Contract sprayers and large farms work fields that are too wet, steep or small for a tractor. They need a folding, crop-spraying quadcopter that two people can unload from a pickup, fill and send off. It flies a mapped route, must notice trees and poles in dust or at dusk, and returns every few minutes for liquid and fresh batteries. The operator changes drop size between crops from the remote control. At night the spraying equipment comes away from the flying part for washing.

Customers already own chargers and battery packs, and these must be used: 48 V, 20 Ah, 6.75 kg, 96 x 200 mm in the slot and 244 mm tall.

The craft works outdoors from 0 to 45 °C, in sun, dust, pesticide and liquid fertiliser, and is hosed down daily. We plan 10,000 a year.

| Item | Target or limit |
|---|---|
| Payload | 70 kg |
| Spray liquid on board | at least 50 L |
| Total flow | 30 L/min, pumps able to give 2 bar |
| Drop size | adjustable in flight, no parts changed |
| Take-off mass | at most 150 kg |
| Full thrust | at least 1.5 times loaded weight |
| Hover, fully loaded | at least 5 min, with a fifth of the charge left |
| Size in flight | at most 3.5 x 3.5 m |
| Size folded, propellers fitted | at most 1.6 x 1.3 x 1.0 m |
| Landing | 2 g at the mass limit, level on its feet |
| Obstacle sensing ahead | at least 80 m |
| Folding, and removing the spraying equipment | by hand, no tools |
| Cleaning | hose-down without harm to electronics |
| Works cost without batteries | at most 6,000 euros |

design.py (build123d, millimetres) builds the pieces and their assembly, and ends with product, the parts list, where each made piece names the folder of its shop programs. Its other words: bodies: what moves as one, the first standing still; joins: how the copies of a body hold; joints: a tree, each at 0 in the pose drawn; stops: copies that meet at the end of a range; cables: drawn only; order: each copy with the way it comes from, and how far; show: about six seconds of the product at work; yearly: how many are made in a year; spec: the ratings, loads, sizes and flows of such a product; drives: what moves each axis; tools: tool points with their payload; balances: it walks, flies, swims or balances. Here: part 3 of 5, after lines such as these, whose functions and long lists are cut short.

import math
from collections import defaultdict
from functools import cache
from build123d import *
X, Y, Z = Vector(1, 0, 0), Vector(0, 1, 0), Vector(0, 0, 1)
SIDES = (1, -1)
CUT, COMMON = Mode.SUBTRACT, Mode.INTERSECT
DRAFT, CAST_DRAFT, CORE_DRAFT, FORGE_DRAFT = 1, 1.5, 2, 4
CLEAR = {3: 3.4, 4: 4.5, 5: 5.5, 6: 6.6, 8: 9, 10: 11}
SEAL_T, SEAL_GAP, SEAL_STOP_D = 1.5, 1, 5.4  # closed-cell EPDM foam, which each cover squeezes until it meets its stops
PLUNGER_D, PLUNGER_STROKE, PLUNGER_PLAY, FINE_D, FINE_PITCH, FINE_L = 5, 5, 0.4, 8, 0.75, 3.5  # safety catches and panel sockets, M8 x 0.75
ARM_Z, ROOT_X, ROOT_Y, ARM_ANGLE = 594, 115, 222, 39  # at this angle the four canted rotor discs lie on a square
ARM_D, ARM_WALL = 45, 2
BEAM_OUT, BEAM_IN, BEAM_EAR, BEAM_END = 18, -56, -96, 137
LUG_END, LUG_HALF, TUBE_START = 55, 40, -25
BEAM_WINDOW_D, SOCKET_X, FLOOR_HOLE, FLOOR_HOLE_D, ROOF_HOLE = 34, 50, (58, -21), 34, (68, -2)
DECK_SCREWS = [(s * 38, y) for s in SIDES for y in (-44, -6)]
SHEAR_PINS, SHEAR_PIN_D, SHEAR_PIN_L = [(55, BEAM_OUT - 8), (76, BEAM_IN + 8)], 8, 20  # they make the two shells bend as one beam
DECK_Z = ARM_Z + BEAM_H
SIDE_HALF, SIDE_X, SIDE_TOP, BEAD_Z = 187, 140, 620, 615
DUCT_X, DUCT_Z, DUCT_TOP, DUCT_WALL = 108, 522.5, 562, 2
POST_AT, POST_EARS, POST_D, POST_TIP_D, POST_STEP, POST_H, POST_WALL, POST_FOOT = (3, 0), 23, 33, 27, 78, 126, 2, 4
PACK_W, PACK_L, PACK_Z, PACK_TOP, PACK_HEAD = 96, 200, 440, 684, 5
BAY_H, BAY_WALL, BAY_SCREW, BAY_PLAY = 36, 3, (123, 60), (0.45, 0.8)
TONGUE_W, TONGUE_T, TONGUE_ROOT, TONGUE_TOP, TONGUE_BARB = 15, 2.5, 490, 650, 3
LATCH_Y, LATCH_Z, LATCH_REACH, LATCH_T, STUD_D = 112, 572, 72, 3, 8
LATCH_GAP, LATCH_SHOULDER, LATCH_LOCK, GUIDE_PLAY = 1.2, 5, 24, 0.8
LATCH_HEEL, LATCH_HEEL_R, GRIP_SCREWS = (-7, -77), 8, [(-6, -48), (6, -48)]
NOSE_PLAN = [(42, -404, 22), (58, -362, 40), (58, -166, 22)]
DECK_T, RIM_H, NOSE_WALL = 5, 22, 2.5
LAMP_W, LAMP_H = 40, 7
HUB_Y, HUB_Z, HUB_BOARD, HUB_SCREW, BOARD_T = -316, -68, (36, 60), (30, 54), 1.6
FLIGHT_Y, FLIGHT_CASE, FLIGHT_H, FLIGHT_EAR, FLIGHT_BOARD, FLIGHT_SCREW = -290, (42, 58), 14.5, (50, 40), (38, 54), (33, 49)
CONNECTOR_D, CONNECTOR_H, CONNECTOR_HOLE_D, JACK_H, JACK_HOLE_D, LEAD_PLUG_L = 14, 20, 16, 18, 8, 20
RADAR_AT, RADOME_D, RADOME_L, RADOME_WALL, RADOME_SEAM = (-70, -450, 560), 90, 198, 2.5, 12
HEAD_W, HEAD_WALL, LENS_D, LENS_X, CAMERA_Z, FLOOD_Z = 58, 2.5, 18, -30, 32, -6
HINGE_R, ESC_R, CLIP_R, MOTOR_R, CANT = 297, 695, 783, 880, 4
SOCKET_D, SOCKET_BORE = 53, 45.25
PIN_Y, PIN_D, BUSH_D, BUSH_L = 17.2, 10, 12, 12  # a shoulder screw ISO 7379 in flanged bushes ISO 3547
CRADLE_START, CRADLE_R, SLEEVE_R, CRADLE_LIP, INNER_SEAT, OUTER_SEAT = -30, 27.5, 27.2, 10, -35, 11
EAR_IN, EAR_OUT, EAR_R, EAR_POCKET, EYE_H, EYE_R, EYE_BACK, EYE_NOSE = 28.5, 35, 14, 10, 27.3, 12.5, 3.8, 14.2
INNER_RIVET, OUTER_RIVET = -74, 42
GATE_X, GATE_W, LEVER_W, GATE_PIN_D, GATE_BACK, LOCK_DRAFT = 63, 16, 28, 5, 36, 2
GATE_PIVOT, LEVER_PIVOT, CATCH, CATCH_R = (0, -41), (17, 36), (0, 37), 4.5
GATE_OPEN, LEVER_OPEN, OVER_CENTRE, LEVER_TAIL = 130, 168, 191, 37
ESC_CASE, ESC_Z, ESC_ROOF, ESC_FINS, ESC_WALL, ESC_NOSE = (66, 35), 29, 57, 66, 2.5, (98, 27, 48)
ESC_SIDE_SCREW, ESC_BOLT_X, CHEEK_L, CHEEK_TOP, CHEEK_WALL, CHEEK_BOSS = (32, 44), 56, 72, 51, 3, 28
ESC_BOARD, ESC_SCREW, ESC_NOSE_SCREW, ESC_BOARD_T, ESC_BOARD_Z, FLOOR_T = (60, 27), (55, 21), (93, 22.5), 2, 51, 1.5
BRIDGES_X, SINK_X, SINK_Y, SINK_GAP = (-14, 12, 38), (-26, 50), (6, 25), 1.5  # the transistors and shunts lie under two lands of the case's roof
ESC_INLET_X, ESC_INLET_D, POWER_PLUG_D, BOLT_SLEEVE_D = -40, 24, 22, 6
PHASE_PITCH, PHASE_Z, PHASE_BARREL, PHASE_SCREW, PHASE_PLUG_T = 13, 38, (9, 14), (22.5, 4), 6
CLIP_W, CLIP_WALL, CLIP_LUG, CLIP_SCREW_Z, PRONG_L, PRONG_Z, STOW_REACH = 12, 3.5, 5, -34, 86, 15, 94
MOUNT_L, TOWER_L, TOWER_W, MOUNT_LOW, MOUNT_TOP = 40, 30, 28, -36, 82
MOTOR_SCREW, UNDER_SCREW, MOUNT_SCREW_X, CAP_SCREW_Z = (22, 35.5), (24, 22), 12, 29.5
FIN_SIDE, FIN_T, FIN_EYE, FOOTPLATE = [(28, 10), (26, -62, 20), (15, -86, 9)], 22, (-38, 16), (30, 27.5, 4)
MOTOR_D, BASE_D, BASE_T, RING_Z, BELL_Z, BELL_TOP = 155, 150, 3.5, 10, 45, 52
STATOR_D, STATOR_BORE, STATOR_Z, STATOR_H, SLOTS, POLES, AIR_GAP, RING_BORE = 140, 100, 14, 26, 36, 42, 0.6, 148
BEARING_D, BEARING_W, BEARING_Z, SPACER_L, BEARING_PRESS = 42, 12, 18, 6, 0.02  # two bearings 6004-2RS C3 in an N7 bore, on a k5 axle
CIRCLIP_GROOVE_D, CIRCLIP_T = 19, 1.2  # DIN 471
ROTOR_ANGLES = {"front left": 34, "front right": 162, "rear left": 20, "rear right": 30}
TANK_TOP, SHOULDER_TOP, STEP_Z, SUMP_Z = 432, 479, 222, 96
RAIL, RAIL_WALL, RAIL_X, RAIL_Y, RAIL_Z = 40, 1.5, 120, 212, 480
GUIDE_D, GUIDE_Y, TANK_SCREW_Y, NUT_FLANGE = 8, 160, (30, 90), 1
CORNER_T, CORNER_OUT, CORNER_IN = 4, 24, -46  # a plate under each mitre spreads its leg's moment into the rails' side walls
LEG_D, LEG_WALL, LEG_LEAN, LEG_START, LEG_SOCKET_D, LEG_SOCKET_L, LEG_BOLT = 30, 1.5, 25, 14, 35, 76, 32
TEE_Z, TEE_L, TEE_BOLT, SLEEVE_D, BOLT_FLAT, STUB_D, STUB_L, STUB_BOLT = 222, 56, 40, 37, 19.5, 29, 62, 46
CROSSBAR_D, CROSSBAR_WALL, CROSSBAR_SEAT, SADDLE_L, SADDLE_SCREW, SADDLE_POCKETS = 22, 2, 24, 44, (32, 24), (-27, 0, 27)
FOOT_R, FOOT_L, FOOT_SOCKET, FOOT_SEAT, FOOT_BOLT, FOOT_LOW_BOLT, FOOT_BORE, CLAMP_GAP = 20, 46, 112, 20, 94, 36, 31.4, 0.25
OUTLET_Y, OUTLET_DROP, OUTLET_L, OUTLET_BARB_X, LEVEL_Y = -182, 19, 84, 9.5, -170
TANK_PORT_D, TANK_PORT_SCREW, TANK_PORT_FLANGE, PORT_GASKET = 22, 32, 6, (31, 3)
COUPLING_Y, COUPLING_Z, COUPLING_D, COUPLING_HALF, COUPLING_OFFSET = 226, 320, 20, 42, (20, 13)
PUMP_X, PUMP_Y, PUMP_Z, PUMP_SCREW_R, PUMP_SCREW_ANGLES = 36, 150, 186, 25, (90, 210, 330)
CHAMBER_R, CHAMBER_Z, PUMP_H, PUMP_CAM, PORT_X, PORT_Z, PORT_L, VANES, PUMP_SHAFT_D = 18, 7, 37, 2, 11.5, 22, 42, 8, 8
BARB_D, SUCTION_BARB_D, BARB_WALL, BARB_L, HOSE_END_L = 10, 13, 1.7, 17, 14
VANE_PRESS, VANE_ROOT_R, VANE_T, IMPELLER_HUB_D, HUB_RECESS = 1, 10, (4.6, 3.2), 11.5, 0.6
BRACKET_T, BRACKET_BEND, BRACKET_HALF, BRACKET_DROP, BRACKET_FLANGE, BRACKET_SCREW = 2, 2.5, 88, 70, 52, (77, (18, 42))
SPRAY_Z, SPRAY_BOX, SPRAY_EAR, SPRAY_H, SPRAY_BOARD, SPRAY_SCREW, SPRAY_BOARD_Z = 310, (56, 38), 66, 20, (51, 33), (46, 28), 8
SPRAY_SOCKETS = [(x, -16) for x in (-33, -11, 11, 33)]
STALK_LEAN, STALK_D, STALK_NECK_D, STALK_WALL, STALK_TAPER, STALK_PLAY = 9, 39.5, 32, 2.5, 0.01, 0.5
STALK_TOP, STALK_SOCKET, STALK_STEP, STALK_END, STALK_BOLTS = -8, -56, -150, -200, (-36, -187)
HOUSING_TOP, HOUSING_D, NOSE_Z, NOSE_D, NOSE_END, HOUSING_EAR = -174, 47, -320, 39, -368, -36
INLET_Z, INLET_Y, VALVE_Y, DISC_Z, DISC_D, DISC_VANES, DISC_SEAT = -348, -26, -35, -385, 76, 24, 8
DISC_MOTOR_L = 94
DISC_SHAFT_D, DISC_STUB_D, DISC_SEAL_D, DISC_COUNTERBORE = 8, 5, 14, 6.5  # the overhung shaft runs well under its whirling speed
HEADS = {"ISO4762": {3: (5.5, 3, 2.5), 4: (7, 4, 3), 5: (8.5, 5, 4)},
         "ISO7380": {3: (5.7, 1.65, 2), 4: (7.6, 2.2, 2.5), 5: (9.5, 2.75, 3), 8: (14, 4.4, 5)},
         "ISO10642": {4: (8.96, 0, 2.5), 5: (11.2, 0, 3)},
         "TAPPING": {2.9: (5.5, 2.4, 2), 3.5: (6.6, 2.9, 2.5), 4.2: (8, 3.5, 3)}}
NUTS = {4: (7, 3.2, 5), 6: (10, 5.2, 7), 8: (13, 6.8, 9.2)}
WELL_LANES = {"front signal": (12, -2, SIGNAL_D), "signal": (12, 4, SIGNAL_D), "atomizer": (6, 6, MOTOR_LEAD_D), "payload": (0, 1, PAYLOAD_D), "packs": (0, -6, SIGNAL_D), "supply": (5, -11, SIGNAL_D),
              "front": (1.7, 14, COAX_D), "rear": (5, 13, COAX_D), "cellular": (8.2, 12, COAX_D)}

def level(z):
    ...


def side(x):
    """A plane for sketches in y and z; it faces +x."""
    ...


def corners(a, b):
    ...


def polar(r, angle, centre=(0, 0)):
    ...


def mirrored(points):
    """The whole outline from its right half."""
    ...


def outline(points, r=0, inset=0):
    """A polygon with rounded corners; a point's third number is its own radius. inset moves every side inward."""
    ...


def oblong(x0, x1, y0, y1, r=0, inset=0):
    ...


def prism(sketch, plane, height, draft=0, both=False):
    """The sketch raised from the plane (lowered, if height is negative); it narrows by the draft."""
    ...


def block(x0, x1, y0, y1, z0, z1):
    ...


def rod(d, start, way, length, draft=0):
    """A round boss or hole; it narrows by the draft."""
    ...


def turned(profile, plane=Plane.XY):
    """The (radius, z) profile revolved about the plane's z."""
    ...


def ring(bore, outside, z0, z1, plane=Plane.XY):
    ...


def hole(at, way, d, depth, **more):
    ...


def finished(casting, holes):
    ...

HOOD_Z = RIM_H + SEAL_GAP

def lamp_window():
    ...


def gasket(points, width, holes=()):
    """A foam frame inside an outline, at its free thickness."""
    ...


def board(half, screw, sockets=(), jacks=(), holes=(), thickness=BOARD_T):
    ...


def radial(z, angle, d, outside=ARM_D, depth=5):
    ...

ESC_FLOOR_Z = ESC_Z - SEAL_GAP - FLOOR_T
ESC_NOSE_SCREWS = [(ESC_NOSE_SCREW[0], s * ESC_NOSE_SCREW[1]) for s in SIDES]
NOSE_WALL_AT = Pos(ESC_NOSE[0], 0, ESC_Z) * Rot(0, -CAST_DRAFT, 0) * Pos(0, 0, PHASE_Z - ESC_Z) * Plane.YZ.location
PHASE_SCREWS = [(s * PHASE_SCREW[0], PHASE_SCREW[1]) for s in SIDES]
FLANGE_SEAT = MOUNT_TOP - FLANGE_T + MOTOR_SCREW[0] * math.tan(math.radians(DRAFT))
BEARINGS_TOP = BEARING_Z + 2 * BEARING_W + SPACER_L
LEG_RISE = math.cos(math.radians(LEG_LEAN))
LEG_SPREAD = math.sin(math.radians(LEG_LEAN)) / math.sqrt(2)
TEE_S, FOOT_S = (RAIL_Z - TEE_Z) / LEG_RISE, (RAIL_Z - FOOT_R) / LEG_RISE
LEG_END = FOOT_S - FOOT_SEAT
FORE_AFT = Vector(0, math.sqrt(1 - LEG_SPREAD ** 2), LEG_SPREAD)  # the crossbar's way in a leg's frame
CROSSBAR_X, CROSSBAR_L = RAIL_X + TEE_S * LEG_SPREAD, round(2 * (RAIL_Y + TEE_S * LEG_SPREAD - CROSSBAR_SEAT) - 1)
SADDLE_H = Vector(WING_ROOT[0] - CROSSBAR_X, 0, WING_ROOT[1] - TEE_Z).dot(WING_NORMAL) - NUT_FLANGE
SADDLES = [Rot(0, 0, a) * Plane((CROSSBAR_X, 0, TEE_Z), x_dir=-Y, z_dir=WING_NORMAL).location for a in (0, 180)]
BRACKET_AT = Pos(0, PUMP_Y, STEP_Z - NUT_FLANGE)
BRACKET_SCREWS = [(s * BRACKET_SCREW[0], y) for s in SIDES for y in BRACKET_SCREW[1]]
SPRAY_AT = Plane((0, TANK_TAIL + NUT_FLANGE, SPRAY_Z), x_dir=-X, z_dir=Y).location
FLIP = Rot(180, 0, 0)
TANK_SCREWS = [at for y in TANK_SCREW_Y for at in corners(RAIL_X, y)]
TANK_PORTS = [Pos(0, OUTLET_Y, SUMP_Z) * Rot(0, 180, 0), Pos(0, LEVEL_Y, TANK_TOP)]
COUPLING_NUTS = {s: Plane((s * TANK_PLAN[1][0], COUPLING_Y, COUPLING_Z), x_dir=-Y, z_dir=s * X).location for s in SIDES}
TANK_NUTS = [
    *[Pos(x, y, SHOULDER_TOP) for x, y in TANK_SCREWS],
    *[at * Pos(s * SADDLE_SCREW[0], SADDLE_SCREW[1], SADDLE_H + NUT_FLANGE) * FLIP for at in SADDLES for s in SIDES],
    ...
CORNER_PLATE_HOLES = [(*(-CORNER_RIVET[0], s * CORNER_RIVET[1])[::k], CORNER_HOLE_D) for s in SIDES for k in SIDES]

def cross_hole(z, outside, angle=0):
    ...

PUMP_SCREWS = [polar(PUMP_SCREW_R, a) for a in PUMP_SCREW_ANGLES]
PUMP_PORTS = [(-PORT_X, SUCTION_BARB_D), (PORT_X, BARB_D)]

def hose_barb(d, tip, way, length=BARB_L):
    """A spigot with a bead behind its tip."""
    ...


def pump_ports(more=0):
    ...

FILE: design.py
def make_pump_body():
    """The cam's land between the ports is wider than the vanes' pitch; a turn delivers 5 cm3, which is 15 L/min at 3000 rpm."""
    with BuildPart() as chamber:
        add(rod(2 * CHAMBER_R + 0.35, (0, 0, PUMP_H), -Z, PUMP_H - CHAMBER_Z, 0.5))
        add(prism(oblong(-30, 30, PUMP_CAM - CHAMBER_R - 0.17, 30), level(PUMP_H), -PUMP_H, 0.5), mode=COMMON)
    with BuildPart() as piece:
        for way, length in ((Z, PUMP_H - PORT_Z), (-Z, PORT_Z)):
            add([rod(2 * CHAMBER_R + 8.4, (0, 0, PORT_Z), way, length, DRAFT), *[rod(9, (x, y, PORT_Z), way, length, DRAFT) for x, y in PUMP_SCREWS]])
        add([hose_barb(d, (x, -PORT_L, PORT_Z), -Y, PORT_L - 10) for x, d in PUMP_PORTS])
        add([chamber.part, *pump_ports(), rod(16, (0, 0, 0), Z, 4), rod(PUMP_SHAFT_D + 1, (0, 0, 0), Z, CHAMBER_Z + 1, DRAFT)], mode=CUT)
        add(turned([(11, 0), (18.5, 0), (18.3, 3.6), (11.2, 3.6)]), mode=CUT)
        add([rod(3.8, (x, y, 0), Z, PUMP_H, 0.5) for x, y in PUMP_SCREWS], mode=CUT)
    return piece.part


def make_pump_cover():
    with BuildPart() as piece:
        add([rod(2 * CHAMBER_R + 9, (0, 0, 0), Z, 4, 2), *[rod(9, (x, y, 0), Z, 4, 2) for x, y in PUMP_SCREWS]])
        add(ring(37.6, 41.8, 0, 1.15), mode=CUT)
        add([rod(3.5, (x, y, 0), Z, 4, DRAFT) for x, y in PUMP_SCREWS], mode=CUT)
    return piece.part


def flatted(d, z0, z1, draft=0):
    """A shaft or bore with two driving flats; with draft it has its size at z1."""
    more = (z1 - z0) * math.tan(math.radians(draft))
    return rod(d + 2 * more, (0, 0, z0), Z, z1 - z0, draft) & prism(oblong(-d * 0.4, d * 0.4, -d, d, inset=-more), level(z0), z1 - z0, draft)


IMPELLER_H = PUMP_H - CHAMBER_Z + 0.2


def ribbed_hub():
    with BuildPart() as piece:
        add(rod(IMPELLER_HUB_D, (0, 0, 0), Z, IMPELLER_H, 0.5))
        rib = prism(oblong(4, IMPELLER_HUB_D / 2 + 1.3, -1.1, 1.1, 0.6), Plane.XY, IMPELLER_H, 0.5)
        with PolarLocations(0, VANES, 180 / VANES):
            add(rib)
    return piece.part


def make_impeller_hub():
    with BuildPart() as piece:
        add(ribbed_hub())
        add(block(-20, 20, -20, 20, HUB_RECESS, IMPELLER_H - HUB_RECESS), mode=COMMON)
        add(flatted(PUMP_SHAFT_D + 0.1, 0, IMPELLER_H, 0.5), mode=CUT)
    return piece.part


def make_impeller():
    """75 Shore A. The bore bends each short, tapered vane further back than 2 bar can."""
    tip, (root_t, tip_t) = CHAMBER_R + VANE_PRESS - 2, VANE_T
    vane = outline([(VANE_ROOT_R - 1, -root_t / 2), (tip, -tip_t / 2), (tip, tip_t / 2), (VANE_ROOT_R - 1, root_t / 2)])
    with BuildPart() as piece:
        with BuildSketch():
            Circle(VANE_ROOT_R)
            with PolarLocations(0, VANES, 180 / VANES):
                add(vane)
            with PolarLocations(tip, VANES, 180 / VANES):
                Circle(2)
        extrude(amount=IMPELLER_H)
        add(ribbed_hub(), mode=CUT)
    return piece.part


def make_spray_base():
    l, w = SPRAY_BOX
    with BuildPart() as piece:
        add(prism(outline(mirrored([(l, -w, 6), (l, -14, 3), (SPRAY_EAR + 8, -7, 5), (SPRAY_EAR + 8, 7, 5), (l, 14, 3), (l, w, 6)])), Plane.XY, 3, 2))
        add([rod(7, (x, y, 3), Z, SPRAY_BOARD_Z - 3, DRAFT) for x, y in corners(*SPRAY_SCREW)])
        add([rod(2.4, (x, y, 0), Z, SPRAY_BOARD_Z, 0.5) for x, y in corners(*SPRAY_SCREW)], mode=CUT)
        add([rod(CLEAR[5], (s * SPRAY_EAR, 0, 0), Z, 3) for s in SIDES], mode=CUT)
    return piece.part


def make_spray_board():
    return board(SPRAY_BOARD, SPRAY_SCREW, SPRAY_SOCKETS)


def make_spray_cover():
    (l, w), seat = SPRAY_BOX, SPRAY_BOARD_Z + BOARD_T - 3 - SEAL_GAP
    with BuildPart() as piece:
        add(prism(oblong(-l, l, -w, w, 6), Plane.XY, SPRAY_H, DRAFT))
        fillet(piece.faces().sort_by(Axis.Z)[-1].edges(), 2)
        add(prism(oblong(-l, l, -w, w, 6, 2.2), Plane.XY, SPRAY_H - 2.2, DRAFT), mode=CUT)
        for x, y in corners(*SPRAY_SCREW):
            add(rod(10, (x, y, SPRAY_H - 1), -Z, SPRAY_H - 1 - seat, DRAFT))
            add([rod(6.6, (x, y, SPRAY_H), -Z, SPRAY_H - seat - 2, DRAFT), rod(3.2, (x, y, seat), Z, 3)], mode=CUT)
        add([rod(CONNECTOR_HOLE_D, (x, y, SPRAY_H), -Z, 3) for x, y in SPRAY_SOCKETS], mode=CUT)
    return piece.part


def make_spray_gasket():
    return gasket([(x, y, 6) for x, y in corners(*SPRAY_BOX)], 4)


# ---------------------------------------------------------------- Atomizer

def stalk_r(z):
    """The radius of the tapered sockets at the stalk's two ends."""
    return STALK_D / 2 + z * STALK_TAPER if z >= STALK_STEP else STALK_NECK_D / 2 + (z - STALK_STEP) * STALK_TAPER


FOOTPLATE_PLANE = Plane(Rot(0, STALK_LEAN, 0))
STALK_FLATS = (23.5, 19)
STALK_MOUNT_HOLES = [*[hole(FOOTPLATE_PLANE.from_local_coords((x, y, 0)), -FOOTPLATE_PLANE.z_dir, CLEAR[4], 4.5) for x, y in corners(*UNDER_SCREW)], *[radial(STALK_BOLTS[0], a, CLEAR[4], 2 * STALK_FLATS[0], 6) for a in (90, 270)]]
STALK_HOLES = [cross_hole(z, STALK_D, 90) for z in STALK_BOLTS]
HOUSING_HOLES = [cross_hole(STALK_BOLTS[1], 2 * STALK_FLATS[1], 90)]
FEED_HOLES = [hole((0, INLET_Y, INLET_Z), Y, 9, 13.5, tap=10, pitch=1, tap_depth=12)]


def stalk_mount_moulding():
    l, w, t = FOOTPLATE
    with BuildPart() as piece:
        add(turned([(0, 10), (STALK_FLATS[0] + 0.5, 10), (STALK_FLATS[0] - 0.15, STALK_SOCKET + 10, 10), (stalk_r(STALK_SOCKET) + 1.8, STALK_SOCKET), (0, STALK_SOCKET)]))
        split(bisect_by=FOOTPLATE_PLANE, keep=Keep.BOTTOM)
        add(prism(oblong(-l, l, -w, w, 5), FOOTPLATE_PLANE, -t, STALK_LEAN + 2))
        add(turned([(0, 10), (stalk_r(10), 10), (stalk_r(STALK_SOCKET), STALK_SOCKET), (0, STALK_SOCKET)]), mode=CUT)
    return piece.part


def make_stalk_mount():
    return finished(stalk_mount_moulding(), STALK_MOUNT_HOLES)


def stalk_moulding():
    skin = [(stalk_r(z) - STALK_PLAY / 2, z) for z in (STALK_TOP, STALK_STEP, STALK_STEP - 8, STALK_END)]
    with BuildPart() as piece:
        revolve(Plane.XZ * outline(skin + [(r - STALK_WALL, z) for r, z in reversed(skin)]), Axis.Z)
    return piece.part


def make_stalk():
    return finished(stalk_moulding(), STALK_HOLES)


def housing_casting():
    r, top, floor = HOUSING_D / 2, HOUSING_TOP, STALK_END
    with BuildPart() as piece:
        add(turned([(0, top), (STALK_FLATS[1] - 0.4, top), (STALK_FLATS[1] + 0.1, floor + 3, 6), (r - 1.5, floor - 18, 20), (r, NOSE_Z), (0, NOSE_Z)]))
        add([rod(9, (HOUSING_EAR, 0, NOSE_Z), Z, 16, DRAFT), prism(oblong(HOUSING_EAR, 0, -2, 2), level(NOSE_Z), 14, DRAFT)])
        add(turned([(0, top), (stalk_r(top), top), (stalk_r(floor), floor), (11, floor), (11.1, floor - 3), (STALK_FLATS[1] - 1.8, floor - 3), (r - 4, floor - 18, 18), (r - 2.5, NOSE_Z), (0, NOSE_Z)]), mode=CUT)
        add(rod(2.9, (HOUSING_EAR, 0, NOSE_Z), Z, 13, 0.5), mode=CUT)
    return piece.part


def make_atomizer_housing():
    return finished(housing_casting(), HOUSING_HOLES)


def feed_port():
    return rod(8.4, (0, INLET_Y, INLET_Z), Y, 11, DRAFT)


def feed_nose_moulding():
    r, skirt, z, seal, shaft = HOUSING_D / 2, NOSE_D / 2, NOSE_Z, DISC_SEAL_D / 2, DISC_SHAFT_D / 2
    with BuildPart() as piece:
        add(turned([(0, z), (r - 5, z), (r - 4.8, z + 9), (r - 3.3, z + 9), (r - 2.75, z + 8), (r - 2.6, z), (r, z), (r - 0.1, z - 3), (skirt, z - 3), (skirt - 0.8, NOSE_END), (0, NOSE_END)]))
        add([prism(oblong(HOUSING_EAR - 4.5, -10, -4.5, 4.5, 4), level(z), -3, 2), rod(15.5, (0, -14, INLET_Z), -Y, -14 - INLET_Y, DRAFT)])
        add(turned([(seal + 2.3, z - 3), (skirt - 2.7, z - 3), (skirt - 2.3, NOSE_END), (0, NOSE_END), (0, NOSE_END + 6), (shaft + 2.7, NOSE_END + 6), (shaft + 3.1, z - 7), (seal + 2.2, z - 7)]), mode=CUT)
        add([feed_port(), rod(DISC_SEAL_D, (0, 0, z), -Z, 4), rod(DISC_SHAFT_D + 2, (0, 0, NOSE_END), Z, z - NOSE_END, 0.5)], mode=CUT)
        add([rod(3.8, (HOUSING_EAR, 0, z), -Z, 3), *[rod(CLEAR[3], (s * 12.5, 0, z), -Z, 3) for s in SIDES]], mode=CUT)
    return piece.part


def make_feed_nose():
    return finished(feed_nose_moulding(), FEED_HOLES)


def make_spray_disc():
    r, well = DISC_D / 2, DISC_COUNTERBORE / 2
    with BuildPart() as piece:
        revolve(Plane.XZ * outline([(0, DISC_SEAT - 2), (well, DISC_SEAT - 2), (well + 0.2, 0), (r, 0), (r - 0.1, 2), (5.4, 2, 2), (5, 16), (0, 16)]), Axis.Z)
        with BuildPart(mode=Mode.PRIVATE) as vane:
            loft([level(2) * oblong(15, r - 1, -0.8, 0.8), level(9) * oblong(19, 23, -0.6, 0.6)])
        with PolarLocations(0, DISC_VANES):
            add(vane.part)
        add([flatted(DISC_STUB_D + 0.2, DISC_SEAT, 16, -0.5), rod(3.2, (0, 0, 0), Z, DISC_SEAT)], mode=CUT)
    return piece.part


# ---------------------------------------------------------------- Bought parts

def unit(solids, hollows=()):
    with BuildPart() as piece:
        add(list(solids))
        if hollows:
            add(list(hollows), mode=CUT)
    return piece.part


def hexagon(flats, z, height):
    return prism(outline([polar(flats / math.sqrt(3), a) for a in range(0, 360, 60)]), level(z), height)


def make_screw(standard, d, length):
    head, height, key = HEADS[standard][d]
    r, h = d / 2, head / 2
    tip = [(0, -length), (0.3, -length), (r, 0.8 * d - length)] if standard == "TAPPING" else [(0, -length), (r - 0.4, -length), (r, 0.4 - length)]
    top = {"ISO4762": [(r, 0), (h, 0), (h, 0.9 * height), (0.9 * h, height)], "ISO10642": [(r, r - h), (h, 0)]}.get(standard, [(r, 0), (h, 0), (h, 0.45 * height, 0.5 * height), (0.55 * h, height)])
    return unit([turned([*tip, *top, (0, height)])], [hexagon(key, height, -0.55 * (height or d))])


def make_nut(d):
    flats, hexagon_h, height = NUTS[d]
    return unit([hexagon(flats, 0, hexagon_h), rod(0.94 * flats, (0, 0, hexagon_h), Z, height - hexagon_h, 15)], [rod(d, (0, 0, 0), Z, height)])


def make_dowel(d, length):
    r, c = d / 2, d / 10
    return unit([turned([(0, 0), (r - c, 0), (r, c), (r, length - c), (r - c, length), (0, length)])])


def make_washer(bore, outside, thickness):
    return unit([ring(bore, outside, 0, thickness)])


def make_grommet(bore, seat, length):
    return unit([ring(bore, seat + 3, 0, 1.2), ring(bore, seat, -length, 0)])


def make_o_ring(bore, cord):
    return unit([Solid.make_torus((bore + cord) / 2, cord / 2)])


def make_rivet(grip=6.5):
    return unit([turned([(0, 3), (3, 2.6, 3), (4.35, 0), (2.5, 0), (2.5, -grip), (4.35, -grip), (3, -grip - 2.6, 3), (0, -grip - 3)])])


def make_rivet_nut():
    return unit([rod(11, (0, 0, 0), Z, NUT_FLANGE), rod(7, (0, 0, 0), -Z, 14)], [rod(5, (0, 0, NUT_FLANGE), -Z, 13)])


def make_shoulder_screw():
    return unit([rod(6, (0, 0, 0), -Z, 12), rod(STUD_D, (0, 0, 0), Z, LATCH_SHOULDER), rod(14, (0, 0, LATCH_SHOULDER), Z, 4)], [hexagon(4, LATCH_SHOULDER + 4, -2.5)])


def make_plunger_body():
    return unit([rod(FINE_D, (0, 0, 0), -Z, FINE_L), hexagon(10, 0, 3), rod(9, (0, 0, 3), Z, 6)], [rod(PLUNGER_D + 0.06, (0, 0, -FINE_L), Z, 15), rod(6.6, (0, 0, 1), Z, PLUNGER_STROKE + 2)])


def make_plunger_pin():
    r, tip = PLUNGER_D / 2, -FINE_L - PLUNGER_STROKE
    return unit([turned([(0, tip), (r - 0.6, tip), (r, tip + 0.6), (r, 1), (3.2, 1), (3.2, 3), (r, 3), (r, 9.2), (4.7, 9.2), (4.7, 4), (6, 4), (6, 9), (7.5, 10), (7.5, 12, 1), (0, 12)])])


def make_pivot_screw(length):
    """ISO 7379, with a shoulder of 10 f9 and M8 x 13."""
    return unit([turned([(0, -length - 13), (3.4, -length - 13), (4, -length - 12.4), (4, -length), (4.98, -length), (4.98, 0), (8, 0), (8, 7, 0.8), (0, 7)])], [hexagon(5, 7, -4)])


def make_set_screw():
    return unit([turned([(0, -10), (1.9, -10), (2.5, -9.4), (2.5, 0), (0, 0)])], [hexagon(2.5, 0, -3)])


def make_spring_pin(length):
    return unit([make_dowel(SHEAR_PIN_D, length)], [rod(SHEAR_PIN_D - 3, (0, 0, 0), Z, length), block(0, SHEAR_PIN_D, -0.5, 0.5, 0, length)])


def make_hose_end(d):
    """The end of a hose on its barb, with the clip behind the bead."""
    return unit([ring(d, d + 3, -HOSE_END_L, 0), ring(d + 2, d + 5, 1 - HOSE_END_L, 7 - HOSE_END_L)])


def make_hose_coupling():
    """Both halves, along z, with the thumb latch on the side of +x."""
    body = COUPLING_HALF - BARB_L
    return unit([rod(COUPLING_D, (0, 0, -body), Z, 2 * body), block(0, COUPLING_D / 2 + 3, -6, 6, 10, 20), *[hose_barb(BARB_D, (0, 0, s * COUPLING_HALF), s * Z) for s in SIDES]],
                [rod(7.5, (0, 0, -COUPLING_HALF), Z, 2 * COUPLING_HALF)])


def make_hose_clip():
    """A P-clip on a rivet nut; the coupling runs along y."""
    x, z = COUPLING_OFFSET
    return unit([block(-7, x, -6, 6, NUT_FLANGE, NUT_FLANGE + 2), rod(COUPLING_D + 3.6, (x, -6, z), Y, 12)], [rod(COUPLING_D, (x, -7, z), Y, 14), rod(CLEAR[5], (0, 0, 0), Z, 4)])


def make_hinge_bush():
    return unit([ring(PIN_D + 0.02, 18, 0, 1), ring(PIN_D + 0.02, BUSH_D, 1 - BUSH_L, 0)])


def make_bearing_ring(bore, outside):
    with BuildPart() as piece:
        add(ring(bore, outside, 0, BEARING_W))
        chamfer(piece.edges().filter_by(GeomType.CIRCLE), 0.5)
    return piece.part


def make_circlip():
    return unit([ring(CIRCLIP_GROOVE_D, 25, 0, CIRCLIP_T)], [block(0, 20, -1.5, 1.5, 0, 2)])

def make_stator():
    r = STATOR_D / 2
    with BuildPart() as piece:
        with BuildSketch():
            Circle(r)
            Circle(r - 2, mode=CUT)
            with PolarLocations(r - 1, SLOTS, 180 / SLOTS):
                Rectangle(4, 2.5, mode=CUT)
            with PolarLocations(r - 9, SLOTS):
                Rectangle(16, 4.5)
            Circle(STATOR_BORE / 2 + 4)
            Circle(STATOR_BORE / 2, mode=CUT)
        extrude(amount=STATOR_H)
        coil = prism(oblong(-4.4, 4.4, -4, STATOR_H + 4, 3.5), side(STATOR_BORE / 2 + 5), 12)
        with PolarLocations(0, SLOTS):
            add(coil)
    return piece.part


def make_magnet_ring():
    magnet = block(STATOR_D / 2 + AIR_GAP, RING_BORE / 2 + 1, -4.4, 4.4, STATOR_Z, STATOR_Z + STATOR_H)
    with BuildPart() as piece:
        add(ring(RING_BORE, MOTOR_D, RING_Z, BELL_Z))
        with PolarLocations(0, POLES):
            add(magnet)
    return piece.part


BAY_TOP = DUCT_TOP + BAY_H
CONTACTS_Y = PACK_L / 2 + 28


def make_battery():
    """The barb on its sprung tongue catches under the bay; a thumb on the tongue's top frees it."""
    w, l = PACK_W / 2, PACK_L / 2
    tongue = [(TONGUE_T - l, TONGUE_ROOT), (TONGUE_T - l, TONGUE_TOP), (-l, TONGUE_TOP), (-l, DUCT_TOP), (-l - TONGUE_BARB, DUCT_TOP), (-l, DUCT_TOP - 5 * TONGUE_BARB), (-l, TONGUE_ROOT)]
    with BuildPart() as piece:
        add(prism(oblong(-w, w, -l, l, 6), level(PACK_Z), BAY_TOP - PACK_Z))
        add(prism(oblong(-w, w, -l - PACK_HEAD, l + PACK_HEAD, 8), level(BAY_TOP), PACK_TOP - BAY_TOP))
        chamfer(piece.faces().sort_by(Axis.Z)[-1].edges() + piece.faces().sort_by(Axis.Z)[0].edges(), 4)
        add(prism(oblong(-32, 32, l - 10, l + 48, 4), level(BAY_TOP), 24))
        add(block(-TONGUE_W - 2, TONGUE_W + 2, -l - PACK_HEAD, TONGUE_T + 9 - l, TONGUE_ROOT, PACK_TOP), mode=CUT)
        add(prism(outline(tongue), Plane.YZ, TONGUE_W, both=True))
        add(prism(oblong(-36, 36, -60, 60, 8), level(PACK_TOP), -30), mode=CUT)
        add(prism(oblong(-10, 10, PACK_TOP - 11, PACK_TOP - 1, 4), Plane.XZ, 62, both=True))
        add(block(-25, 25, CONTACTS_Y - 6, CONTACTS_Y + 6, BAY_TOP, BAY_TOP + 16), mode=CUT)
        add([block(s * w, s * (w - 1.5), y - 4, y + 4, BAY_TOP + 30, PACK_TOP - 14) for s in SIDES for y in range(-72, 73, 24)], mode=CUT)
    return piece.part


def make_battery_socket():
    """Its foot lies on the rear crossbeam, and has holes for either side. The two middle blades carry the signal contacts."""
    back, offset = ROOT_Y + BEAM_IN - 1, SOCKET_X - DECK_SCREWS[0][0]
    return unit([prism(oblong(-34, 34, PACK_L / 2 + 8, back, 4), level(BAY_TOP), -44), block(-28, 28, back - 10, back, BAY_TOP, DECK_Z + 4), prism(oblong(-20, 20, back - 8, ROOT_Y + 2, 4), level(DECK_Z), 4),
                 *[block(x - 1, x + 1, CONTACTS_Y - 6, CONTACTS_Y + 6, BAY_TOP, BAY_TOP + 14) for x in range(-20, 21, 8)]],
                [rod(CLEAR[5], (math.copysign(offset, x), ROOT_Y + y, DECK_Z), Z, 4) for x, y in DECK_SCREWS])


def make_connector():
    """A keyed socket with its plug, standing on a board."""
    return unit([rod(CONNECTOR_D, (0, 0, 0), Z, CONNECTOR_H - 4), rod(CONNECTOR_D - 1, (0, 0, CONNECTOR_H - 4), Z, 4, 10)], [block(5, 8, -1, 1, CONNECTOR_H - 4, CONNECTOR_H)])


def make_lead_plug():
    """A panel socket with its plug, which is slim enough for the leads' holes."""
    return unit([rod(FINE_D, (0, 0, 0), -Z, FINE_L), hexagon(10, 0, 3), rod(10, (0, 0, 3), Z, LEAD_PLUG_L - 8), rod(9, (0, 0, LEAD_PLUG_L - 5), Z, 5, 12)])


def make_power_plug():
    """The socket stands on the controller board, with its flange on the gasket; its angled plug lies in the arm."""
    foot = ESC_BOARD_Z - ESC_BOARD_T
    return unit([rod(POWER_PLUG_D, (0, 0, 0), Z, foot - 3), rod(POWER_PLUG_D + 6, (0, 0, foot - ESC_Z), -Z, 2)], [block(9.5, 12, -1.5, 1.5, foot - 16, foot)])


def make_phase_plug():
    """A flanged panel socket, with the motor's plug in it."""
    d, length = PHASE_BARREL
    return unit([prism(oblong(-26, 26, -7.5, 7.5, 2), Plane.XY, 2), prism(oblong(-19, 19, -6, 6, 4), level(2), PHASE_PLUG_T - 2), *[rod(d, (k * PHASE_PITCH, 0, 0), -Z, length) for k in (-1, 0, 1)]],
                [rod(CLEAR[3], (x, y, 0), Z, 2) for x, y in PHASE_SCREWS])


def make_phase_terminal():
    return unit([block(-4.5, 4.5, -4.5, 4.5, 0, 8), rod(9, (0, 0, 8), Z, 5)], [hexagon(4, 13, -2.5)])


def make_well_seal():
    return unit([rod(BEAM_WINDOW_D + 1.4, (0, 0, 0), -Z, 4), rod(BEAM_WINDOW_D + 4, (0, 0, 0), Z, 2)], [rod(d, (s * x, y, 2), -Z, 6) for x, y, d in WELL_LANES.values() for s in SIDES[:1 + (x > 0)]])


def make_status_lamp():
    return unit([lamp_window() & block(-LAMP_W, LAMP_W, NOSE_PLAN[0][1] + 1, NOSE_PLAN[0][1] + 7, HOOD_Z, HOOD_Z + LAMP_H + 1)])


def make_antenna_jack():
    """SMA, 1/4-36, with the plug's knurled nut."""
    return unit([rod(8, (0, 0, 0), Z, 2), rod(6.35, (0, 0, 2), Z, JACK_H - 8), rod(7.8, (0, 0, JACK_H - 6), Z, 6)])


def make_antenna():
    return unit([turned([(0, 20), (POST_D / 2 - POST_WALL - 0.35, 20), (POST_D / 2 - POST_WALL - 0.5, 32), (9, 32), (9, POST_H - 8), (0, POST_H - 8)])])


def make_radar():
    return unit([rod(56, (0, 0, 0), X, 26), rod(12, (26, 0, 0), X, 6), block(30, RADOME_L - 12, -7, 7, -34, 34)], [rod(4, (0, 0, s * 20), X, 9) for s in SIDES])


def make_lens():
    return unit([turned([(0, -20), (LENS_D / 2, -20), (LENS_D / 2, 0), (LENS_D / 2 + 2, 0), (LENS_D / 2 + 2, 2), (LENS_D / 2 - 1, 2), (5, 4.5, 8), (0, 4.5)])])


def barb(d, wall):
    """The bead by which a push-in fitting catches behind its wall."""
    return [(d / 2, wall + 0.2), (d / 2 + 0.4, wall + 0.2), (d / 2, wall + 2.5)]


def make_cap_vent():
    return unit([turned([(1.5, 4), (9.5, 4), (11, 0), (4, 0), *[(r, -z) for r, z in barb(8, 2.8)], (1.5, -5.3)])])


def port_flange():
    """The foot of a tank fitting. It is screwed down onto two rivet nuts, which leaves its gasket squeezed by a fifth."""
    d, t = PORT_GASKET
    return unit([prism(outline(mirrored([(12, -18, 12), (TANK_PORT_SCREW + 8, -8, 7), (TANK_PORT_SCREW + 8, 8, 7), (12, 18, 12)])), level(NUT_FLANGE), TANK_PORT_FLANGE - NUT_FLANGE),
                 rod(TANK_PORT_D - 0.4, (0, 0, -2), Z, 4)],
                [ring(TANK_PORT_D - 0.4, d + 2, 0, 0.8 * t), *[rod(CLEAR[5], (s * TANK_PORT_SCREW, 0, 0), Z, TANK_PORT_FLANGE) for s in SIDES]])


def make_level_sensor():
    tip = SUMP_Z + 50 - TANK_TOP
    return unit([port_flange(), turned([(0, 22), (16, 22, 4), (17.5, TANK_PORT_FLANGE), (5, TANK_PORT_FLANGE), (5, tip), (0, tip)])])


def make_outlet():
    """A suction filter, z pointing down from the sump, with a barb for each pump. Its mesh of 22 x 70 comes out with the front cap, which shuts a valve as it is undone."""
    spout, barbs, end = Plane((0, 0, OUTLET_DROP), x_dir=X, z_dir=Y), [(s * OUTLET_BARB_X, OUTLET_L, OUTLET_DROP) for s in SIDES], OUTLET_L - BARB_L
    ribs = [rod(3, (x, end - 13, z), Y, 11) for x, z in (polar(18, a, (0, OUTLET_DROP)) for a in range(15, 360, 30))]
    return unit([port_flange(), rod(26, (0, 0, TANK_PORT_FLANGE), Z, OUTLET_DROP - TANK_PORT_FLANGE), *ribs, *[hose_barb(SUCTION_BARB_D, at, Y) for at in barbs],
                 turned([(0, -28), (16.5, -28, 3), (16.5, -19), (15, -19), (15, end - 15), (18.5, end - 15, 1), (18.5, end, 1), (0, end)], spout)],
                [rod(18, (0, 0, -2), Z, OUTLET_DROP + 2), turned([(0, -22), (12.5, -22), (12.5, end - 12), (15.5, end - 10), (15.5, end - 3), (0, end - 3)], spout), *[rod(10.5, at, -Y, BARB_L + 4) for at in barbs]])


VALVE_TIP = (0, VALVE_Y, INLET_Z + 35 + BARB_L)


def make_check_valve():
    return unit([rod(10, (0, INLET_Y + 10, INLET_Z), -Y, INLET_Y + 10 - VALVE_Y), rod(17, (0, VALVE_Y, INLET_Z - 9), Z, 44), hose_barb(BARB_D, VALVE_TIP, Z)],
                [rod(7, (0, INLET_Y + 10, INLET_Z), -Y, INLET_Y + 10 - VALVE_Y), rod(7.6, (0, VALVE_Y, INLET_Z - 5), Z, 57)])


def make_pump_motor():
    return unit([turned([(0, 2), (10, 2), (10, 0), (29, 0), (29, -12), (25, -13), (25, -62, 4), (0, -62)])], [rod(PUMP_SHAFT_D + 0.1, (0, 0, 2), -Z, 42), *[rod(3, (x, y, 0), -Z, 9) for x, y in PUMP_SCREWS]])


def make_pump_shaft():
    return unit([rod(PUMP_SHAFT_D, (0, 0, -40), Z, 40 + BRACKET_T + CHAMBER_Z), flatted(PUMP_SHAFT_D, 0, BRACKET_T + PUMP_H - 1)])


def make_atomizer_motor():
    return unit([turned([(0, 0), (18, 0), (18, DISC_MOTOR_L, 2), (0, DISC_MOTOR_L)])], [rod(DISC_SHAFT_D + 0.1, (0, 0, 0), Z, 40), rod(FINE_D, (0, 0, DISC_MOTOR_L), -Z, 5), *[rod(3, (s * 12.5, 0, 0), Z, 7) for s in SIDES]])


def make_atomizer_shaft():
    tip, shoulder = DISC_Z - NOSE_Z + DISC_SEAT, DISC_Z - NOSE_Z + 16.5
    return unit([rod(DISC_SHAFT_D, (0, 0, shoulder), Z, 40 - shoulder), flatted(DISC_STUB_D, tip, shoulder)], [rod(3, (0, 0, tip), Z, 8)])


# ---------------------------------------------------------------- Assembly

places, bodies = defaultdict(list), defaultdict(list)
order, joins, joints, stops, drives, cables = [], [], [], [], [], []
ARMS = {"front left": (1, -1), "front right": (-1, -1), "rear left": (1, 1), "rear right": (-1, 1)}
HALF_TURNS = [Rot(0, 0, 0), Rot(0, 0, 180)]
NOSE_AT = Pos(0, 0, DECK_Z)
HUB_AT = NOSE_AT * Pos(0, HUB_Y, HUB_Z)
FLIGHT_AT = NOSE_AT * Pos(0, FLIGHT_Y, DECK_T + FLOOR_T + SEAL_GAP)
HEAD_AT = Pos(*RADAR_AT)
PUMPS = {name: Plane((s * PUMP_X, PUMP_Y, PUMP_Z), x_dir=X, z_dir=-Y).location for name, s in (("left", 1), ("right", -1))}


def spot(frame, *at):
    return (frame * Pos(*at)).position


def heading(frame, way):
    return spot(frame, *way) - frame.position


def facing(at, way):
    return Plane(at, z_dir=way).location


def arm_frames(name):
    """The arm's hand (1 if it folds to its left), its frame at the root, and that frame rolled by the motor's cant."""
    sx, sy = ARMS[name]
    x, y = polar(1, ARM_ANGLE)
    flat = Plane((sx * ROOT_X, sy * ROOT_Y, ARM_Z), x_dir=(sx * x, sy * y, 0), z_dir=Z).location
    return -sx * sy, flat, flat * Rot(-sx * sy * CANT, 0, 0)


def stalk_frame(canted):
    return canted * Pos(MOTOR_R, 0, MOUNT_LOW) * Rot(0, -STALK_LEAN, 0)


def coupling_frame(s):
    return Plane(spot(COUPLING_NUTS[s], COUPLING_OFFSET[0], 0, COUPLING_OFFSET[1]), x_dir=s * X, z_dir=Z).location


def outlet_tip(s):
    return Vector(s * OUTLET_BARB_X, OUTLET_Y + OUTLET_L, SUMP_Z - OUTLET_DROP)


class Bench:
    """A sub-assembly: it notes each copy's place and body, and the step that brings it in."""

    def __init__(self, name, body):
        self.name, self.body, self.steps = name, body, []

    def put(self, piece, at, way=Z, travel=60, body=None, **how):
        places[piece].append(at)
        copy = f"{piece}-{len(places[piece])}"
        bodies[body or self.body].append(copy)
        self.steps.append({"put": [copy], **(how or ({"from": heading(at, way), "travel": travel} if self.steps else {}))})
        return copy

    def put_all(self, piece, frames, travel=60, body=None):
        return [self.put(piece, at, Z, travel, body) for at in frames]

    def put_unit(self, fixed, moving, at, body, way=Z, travel=80, on=None):
        """The two parts of a bought unit, which come in together."""
        pair = [self.put(fixed, at, way, travel, on), self.put(moving, at, way, travel, body)]
        self.steps.pop()
        self.steps[-1]["put"] = pair
        return pair

    def bolt(self, screw, nut, at, grip):
        """A through bolt along z, centred on the frame."""
        return self.put(screw, at * Pos(0, 0, grip / 2), Z, grip + 25), self.put(nut, at * Pos(0, 0, -grip / 2) * FLIP, Z, 14)

    def take(self, bench, way=None, travel=100):
        order.append({"group": bench.name, "steps": bench.steps})
        self.steps.append({"put": ["@" + bench.name], **({"from": way, "travel": travel} if self.steps else {})})


def join(how, first, *others):
    joins.extend([first, other, how] for other in others)


def hinge(name, on, frame, at, axis, **more):
    joints.append({"name": name, "type": "hinge", "on": on, "moves": name, "at": spot(frame, *at), "axis": heading(frame, axis), **more})


def stop(joint, angle, *between):
    stops.append({"joint": joint, "at": angle, "between": between})


def fit_plunger(bench, name, on, at):
    """A safety catch: its spring holds the pin in a hole until the knob is pulled."""
    pair = bench.put_unit("Plunger body", "Plunger pin", at, name, travel=30, on=on)
    joints.append({"name": name, "type": "slide", "on": on, "moves": name, "at": at.position, "axis": heading(at, Z), "range": [0, PLUNGER_STROKE], "holds_by": pair})
    for end in (0, PLUNGER_STROKE):
        stop(name, end, *pair)
    return pair[1]


def fit_legs(module):
    frames = {}
    for sx, sy in ARMS.values():
        up = Vector(-sx * LEG_SPREAD, -sy * LEG_SPREAD, LEG_RISE)
        frames[sx, sy] = Plane((sx * RAIL_X, sy * RAIL_Y, RAIL_Z), x_dir=(-sy * Y).cross(up), z_dir=up).location
    for sx, saddle in zip(SIDES, SADDLES):
        bar = Bench(f"crossbar {'left' if sx > 0 else 'right'}", "module")
        bar.put("Crossbar", Plane((sx * CROSSBAR_X, -CROSSBAR_L / 2, TEE_Z), x_dir=heading(frames[sx, 1], X), z_dir=Y).location)
        bar.put("Tank saddle", saddle, X, 340)
        module.take(bar, heading(saddle, -Z), 150)
        module.put_all("Screw M5x12", [saddle * Pos(s * SADDLE_SCREW[0], SADDLE_SCREW[1], SADDLE_H - 4) * FLIP for s in SIDES])
        for sy in SIDES:
            at, across = frames[sx, sy], Rot(0, -90 * sx * sy, 0)
            tee, sole = at * Pos(0, 0, -TEE_S), at * Pos(0, 0, -FOOT_S)
            module.put("Leg", at * Pos(0, 0, -LEG_END), -Z, 90)
            module.bolt("Screw M4x45", "Lock nut M4", at * Pos(0, 0, -LEG_BOLT) * across, LEG_SOCKET_D)
            shoes = []
            for hand, s in zip(("Left", "Right"), SIDES):
                module.put(hand + " tee half", tee, s * X, 25)
                shoes.append(module.put(hand + " foot half", sole, s * X, 25))
            for centre in (tee * Pos(0, 0, TEE_BOLT), tee * Pos(0, 0, -TEE_BOLT), sole * Pos(0, 0, FOOT_BOLT), sole * Pos(0, 0, FOOT_LOW_BOLT)):
                module.bolt("Screw M4x45", "Lock nut M4", centre * across, 2 * BOLT_FLAT)
            module.bolt("Screw M4x40", "Lock nut M4", tee * Pos(FORE_AFT * STUB_BOLT) * across, 2 * BOLT_FLAT - 8)
            caps = module.put_all("Foot cap", [sole * facing(FORE_AFT * (s * FOOT_L), FORE_AFT * s) for s in SIDES])
            for shoe in shoes:
                join("clamp", shoe, *caps)


def fit_pumps(module):
    pumps = Bench("pumps", "module")
    pumps.put("Pump bracket", BRACKET_AT)
    for name, at in PUMPS.items():
        pump = name + " pump"
        motor, shaft = pumps.put_unit("Pump motor", "Pump motor shaft", at * Pos(0, 0, -BRACKET_T), pump, -Z)
        head = Bench(pump + " head", "module")
        casing = head.put("Pump body", at)
        join("press", casing, head.put("Pump seal", at, -Z))
        pumps.take(head, heading(at, Z), 50)
        wheel, seat = Bench(pump + " wheel", pump), at * Pos(0, 0, CHAMBER_Z - 0.1)
        hub = wheel.put("Impeller hub", seat)
        join("overmould", wheel.put("Impeller", seat), hub)  # its vanes bend over the cam, and are drawn straight
        pumps.take(wheel, heading(at, Z), 60)
        pumps.put("Pump O-ring", at * Pos(0, 0, PUMP_H + 0.58))
        pumps.put("Pump cover", at * Pos(0, 0, PUMP_H))
        pumps.put_all("Screw M3x50", [at * Pos(x, y, PUMP_H + 4) for x, y in PUMP_SCREWS])
        join("clamp", casing, *[pumps.put(end, at * facing((x, -PORT_L, PORT_Z), -Y)) for end, (x, _) in zip(("Suction hose end", "Hose end"), PUMP_PORTS)])
        hinge(pump, "module", at, (0, 0, 0), Z)
        drives.append({"joint": pump, "by": [motor, shaft], "rated": 0.5, "peak": 1.2, "speed": 3800 * 6})
    module.take(pumps, -Z, 150)
    module.put_all("Screw M5x10", [BRACKET_AT * Pos(x, y, -BRACKET_T) * FLIP for x, y in BRACKET_SCREWS], 90)
    box = Bench("spray controller", "module")
    base = box.put("Spray base", SPRAY_AT)
    box.take(populated("Spray board", "module", SPRAY_AT * Pos(0, 0, SPRAY_BOARD_Z), {"Connector": SPRAY_SOCKETS}), Y)
    join("glue", base, box.put("Spray gasket", SPRAY_AT * Pos(0, 0, 3)))  # the foam gaskets are self-adhesive on one face
    cover = box.put("Spray cover", SPRAY_AT * Pos(0, 0, 3 + SEAL_GAP))
    join("press", cover, *box.put_all("Socket seal", [SPRAY_AT * Pos(x, y, 3 + SEAL_GAP + SPRAY_H) for x, y in SPRAY_SOCKETS]))
    box.put_all("Tapping screw 2.9x9.5", [SPRAY_AT * Pos(x, y, SPRAY_BOARD_Z + BOARD_T + 2) for x, y in corners(*SPRAY_SCREW)])
    module.take(box, Y)
    module.put_all("Screw M5x10", [SPRAY_AT * Pos(s * SPRAY_EAR, 0, 3) for s in SIDES])


def populated(piece, body, at, sockets):
    """A board with its sockets soldered on."""
    card = Bench(piece.lower(), body)
    join("solder", card.put(piece, at), *[card.put(kind, at * Pos(x, y, BOARD_T)) for kind, spots in sockets.items() for x, y in spots])
    return card


def build_module():
    module, frame = Bench("craft", "module"), Bench("module frame", "module")
    sides = [turn * Pos(RAIL_X, 0, RAIL_Z + RAIL / 2) * Rot(90, 0, 0) for turn in HALF_TURNS]
    rails = [frame.put(piece, Rot(0, 0, a) * Pos(reach, 0, RAIL_Z + RAIL / 2) * Rot(90, 0, 0), X)
             for piece, a, reach in (("Side rail", 0, RAIL_X), ("Cross rail", 90, RAIL_Y), ("Side rail", 180, RAIL_X), ("Cross rail", 270, RAIL_Y))]
    for k in range(4):
        join("weld", rails[k], rails[k - 1])  # TIG
    for sx, sy in ARMS.values():
        up = Vector(-sx * LEG_SPREAD, -sy * LEG_SPREAD, LEG_RISE)
        at = Plane((sx * RAIL_X, sy * RAIL_Y, RAIL_Z), x_dir=Z - up * LEG_RISE, z_dir=up).location * Pos(0, 0, -LEG_SOCKET_L)
        under = Plane((sx * RAIL_X, sy * RAIL_Y, RAIL_Z - CORNER_T), x_dir=sx * X if sx == sy else sy * Y, z_dir=Z).location
        corner = frame.put("Corner plate", under, -Z)
        frame.put_all("Corner rivet", [under * Pos(x, y) * FLIP for x, y, _ in CORNER_PLATE_HOLES])
        join("weld", corner, rails[1 - sx], rails[2 - sy], frame.put("Left leg socket" if sx != sy else "Right leg socket", at, -Z))
    module.take(frame)
    for at, side_rail in zip(sides, rails[::2]):
        join("press", side_rail, module.put("Guide pin", at * facing((0, -RAIL / 2 - 2, -GUIDE_Y), Y)))
        for s in SIDES:
            module.put("Stud spacer", at * facing((RAIL / 2 - RAIL_WALL, 0, -s * LATCH_Y), -X))
            module.bolt("Latch stud", "Lock nut M6", at * facing((0, 0, -s * LATCH_Y), X), RAIL)
    tank = Bench("tank", "module")
    shell = tank.put("Tank", Location())
    join("crimp", shell, *tank.put_all("Rivet nut", TANK_NUTS, 40))
    for piece, at, travel in zip(("Outlet strainer", "Level sensor"), TANK_PORTS, (60, 320)):
        tank.put("Port gasket", at * Pos(0, 0, -0.2 * PORT_GASKET[1]))
        tank.put(piece, at, Z, travel)
        tank.put_all("Screw M5x12", [at * Pos(s * TANK_PORT_SCREW, 0, TANK_PORT_FLANGE) for s in SIDES])
    join("clamp", "Outlet strainer-1", *tank.put_all("Suction hose end", [facing(outlet_tip(s), Y) for s in SIDES]))
    for s, name in zip(SIDES, ("left coupling", "right coupling")):
        bench, at = Bench(name, "module"), coupling_frame(s)
        clip, coupling = bench.put("Hose clip", COUPLING_NUTS[s]), bench.put("Hose coupling", at)
        join("clamp", coupling, clip, *bench.put_all("Hose end", [at * facing((0, 0, k * COUPLING_HALF), k * Z) for k in SIDES]))
        tank.take(bench, s * X, 40)
        tank.put("Screw M5x10", COUPLING_NUTS[s] * Pos(0, 0, NUT_FLANGE + 2))
    module.take(tank, -Z, 200)
    module.put_all("Button screw M5x10", [Pos(x, y, RAIL_Z + RAIL_WALL) for x, y in TANK_SCREWS])
    fit_legs(module)
    fit_pumps(module)
    return module


def fit_hinge(arm, outer, name, sleeve):
    hand, flat, _ = arm_frames(name)
    at = flat * Pos(HINGE_R, 0, 0)
    fold, gate, lever, catch = (f"{name} {part}" for part in ("arm", "gate", "lever", "catch"))
    inner = arm.put("Inner tube", flat * side(TUBE_START).location)
    knuckle = arm.put("Left knuckle" if hand > 0 else "Right knuckle", at, X, 80)
    join("glue", inner, knuckle)
    arm.put_all("Rivet", [at * facing((INNER_RIVET, s * SOCKET_D / 2, 0), s * Y) for s in SIDES])
    arm.take(outer, heading(flat, hand * Y))
    arm.bolt("Hinge bolt", "Lock nut M8", at * Pos(0, hand * PIN_Y, 0), 2 * EAR_OUT)
    lock = at * Pos(GATE_X, 0, 0) * HALF_TURNS[hand < 0] * Plane.YZ.location
    hook = arm.put("Lock lever", lock * Pos(0, 0, -LEVER_W / 2), body=lever, path=[heading(flat, X) * 60, Z * 80])
    strap = arm.put("Lock gate", lock * Pos(0, 0, -GATE_W / 2), X, body=gate)
    join("press", knuckle, arm.put("Lock pin", lock * Pos(*GATE_PIVOT, -LEVER_W / 2), hand * Z))
    join("press", hook, arm.put("Lock pin", lock * Pos(*LEVER_PIVOT, -LEVER_W / 2), hand * Z, body=lever))
    setter = arm.put("Gate screw", lock * facing((SLEEVE_R + 10, 0, 0), X), body=gate)
    hinge(gate, "platform", lock, (*GATE_PIVOT, 0), -Z, range=[0, GATE_OPEN], after={catch: PLUNGER_STROKE, lever: 90}, holds_by=[hook, knuckle])
    hinge(lever, gate, lock, (*LEVER_PIVOT, 0), -Z, range=[0, LEVER_OPEN], after={catch: PLUNGER_STROKE}, holds_by=[hook, knuckle])
    fit_plunger(arm, catch, lever, lock * facing((-LEVER_TAIL, 0, 0), -X))
    before = ready_to_fold(name)
    if name.startswith("rear"):
        partner = name.replace("rear", "front")
        before = {**ready_to_fold(partner), **before, partner + " arm": FRONT_FOLD}
    hinge(fold, "platform", at, (0, hand * PIN_Y, 0), hand * Z, range=[0, REAR_FOLD if name.startswith("rear") else FRONT_FOLD], after=before, holds_by=[setter, sleeve])
    stop(fold, 0, sleeve, knuckle)
    if name.startswith("front"):
        stop(fold, FRONT_FOLD, sleeve, knuckle)
    stop(gate, GATE_OPEN, strap, knuckle)


def ready_to_fold(name):
    """Catch, lever and gate open, and the blades side by side along the arm."""
    hand, flat, _ = arm_frames(name)
    stowed = (90 - ROTOR_ANGLES[name] + hand * (20 if name.startswith("rear") else -16)) * hand
    return {name + " catch": PLUNGER_STROKE, name + " lever": 90, name + " gate": GATE_OPEN, name + " blade 1": 90, name + " blade 2": -90, name + " rotor": stowed}


def solve(gap, low, high):
    """The angle between low and high at which a gap closes."""
    for _ in range(30):
        middle = (low + high) / 2
        low, high = (middle, high) if gap(middle) > 0 else (low, middle)
    return math.floor(low * 100) / 100


def folded(name, angle):
    hand, flat, _ = arm_frames(name)
    pin = Pos(HINGE_R, hand * PIN_Y, 0)
    return flat * pin * Rot(0, 0, hand * angle) * pin.inverse()


# The front arms fold until sleeve meets knuckle, the rear ones until their clips hold the front tubes.
FRONT_FOLD = 140
REAR_FOLD = solve(lambda a: -spot(folded("front left", FRONT_FOLD).inverse() * folded("rear left", a), CLIP_R + CLIP_W / 2, ARM_D / 2 + 2 - STOW_REACH, 0).Y - ARM_D / 2, 100, 140)
LATCH_OPEN = solve(lambda a: BEAD_Z - LATCH_Z - LATCH_HEEL_R - spot(Rot(0, 0, -a), *LATCH_HEEL, 0).Y, 90, 150)


def fit_controller(outer, name, at, arm_tube):
    """The controller is closed and tested on the bench. The arm's plug is drawn out of the tube to meet it, and the motor's goes on last."""
    esc, card, under = Bench(name + " controller", outer.body), Bench(name + " controller board", outer.body), ESC_BOARD_Z - ESC_BOARD_T
    join("solder", card.put("Controller board", at * Pos(0, 0, ESC_BOARD_Z) * FLIP), card.put("Power plug", at * Pos(ESC_INLET_X, 0, under) * FLIP),
         *card.put_all("Phase terminal", [at * Pos(x, 0, under) * FLIP for x in BRIDGES_X]))
    case = esc.put("Controller case", at)
    join("glue", case, *[esc.put("Thermal pad", at * Pos(0, y, ESC_BOARD_Z), -Z) for y in (0, -sum(SINK_Y))])  # the pads are self-adhesive
    esc.take(card, heading(at, -Z))
    esc.put("Phase plug", at * NOSE_WALL_AT)
    esc.put_all("Screw M3x8", [at * NOSE_WALL_AT * Pos(x, y, 2) for x, y in PHASE_SCREWS])
    esc.put_all("Board spacer", [at * Pos(x, y, under) * FLIP for x, y in corners(*ESC_SCREW)])
    join("glue", esc.put("Controller gasket", at * Pos(0, 0, ESC_Z - SEAL_GAP), -Z), esc.put("Controller floor", at * Pos(0, 0, ESC_FLOOR_Z), -Z))
    for screw, spots in (("Screw M3x35", corners(*ESC_SCREW)), ("Screw M3x8", ESC_NOSE_SCREWS)):
        esc.put_all(screw, [at * Pos(x, y, ESC_FLOOR_Z) * FLIP for x, y in spots])
    bolts = [at * facing((s * ESC_BOLT_X, 0, 0), -Y) for s in SIDES]
    outer.put_all("Bolt sleeve", [bolt * Pos(0, 0, (1 - ARM_D) / 2) for bolt in bolts])
    outer.take(esc, heading(at, Z))
    for cheek, turn in zip(("Eye cheek", "Controller cheek"), HALF_TURNS):
        join("clamp", arm_tube, outer.put(cheek, at * turn, Y))
        outer.put_all("Screw M4x10", [at * turn * facing((s * ESC_SIDE_SCREW[0], ESC_CASE[1] + CHEEK_WALL, ESC_SIDE_SCREW[1]), Y) for s in SIDES])
    for bolt in bolts:
        outer.bolt("Screw M4x65", "Lock nut M4", bolt, 2 * CHEEK_BOSS)


def fit_motor(outer, name, at):
    """The motor is built and run in on the bench, and screwed to its mount from below."""
    hand, rotor = arm_frames(name)[0], name + " rotor"
    spun = at * Rot(0, 0, ROTOR_ANGLES[name])
    motor, bell = Bench(name + " motor", outer.body), Bench(name + " bell", rotor)
    base, axle, stator = motor.put("Motor base", at), motor.put("Motor axle", at, -Z), motor.put("Stator", at * Pos(0, 0, STATOR_Z))
    join("press", base, axle)
    join("glue", base, stator)
    hub, magnets = bell.put("Motor bell", spun), bell.put("Magnet ring", spun, -Z)
    join("glue", hub, magnets)
    for z in (BEARING_Z, BEARINGS_TOP - BEARING_W):
        outer_ring, inner_ring = bell.put_unit("Bearing outer ring", "Bearing inner ring", at * Pos(0, 0, z), outer.body)
        join("press", hub, outer_ring)
        join("press", axle, inner_ring)  # the k5 seat is drawn at its nominal size
        bell.put("Outer spacer", at * Pos(0, 0, z + BEARING_W))
        if z == BEARING_Z:
            bell.put("Inner spacer", at * Pos(0, 0, z + BEARING_W), body=outer.body)
    motor.take(bell, heading(at, Z))
    join("snap", axle, motor.put("Circlip", at * Pos(0, 0, BEARINGS_TOP + 0.05)))
    outer.take(motor, heading(at, Z))
    outer.put_all("Countersunk screw M5x16", [at * Pos(x, y, FLANGE_SEAT - MOUNT_TOP) * FLIP for x, y in corners(*MOTOR_SCREW)])
    hinge(rotor, outer.body, at, (0, 0, 0), hand * Z)
    drives.append({"joint": rotor, "by": [stator, magnets], "rated": 20, "peak": 50, "speed": 2600 * 6})  # hovers loaded at 1900 rpm and 17.6 N m; 540 N at 2530 rpm and 31 N m
    return spun * Pos(0, 0, BELL_TOP)
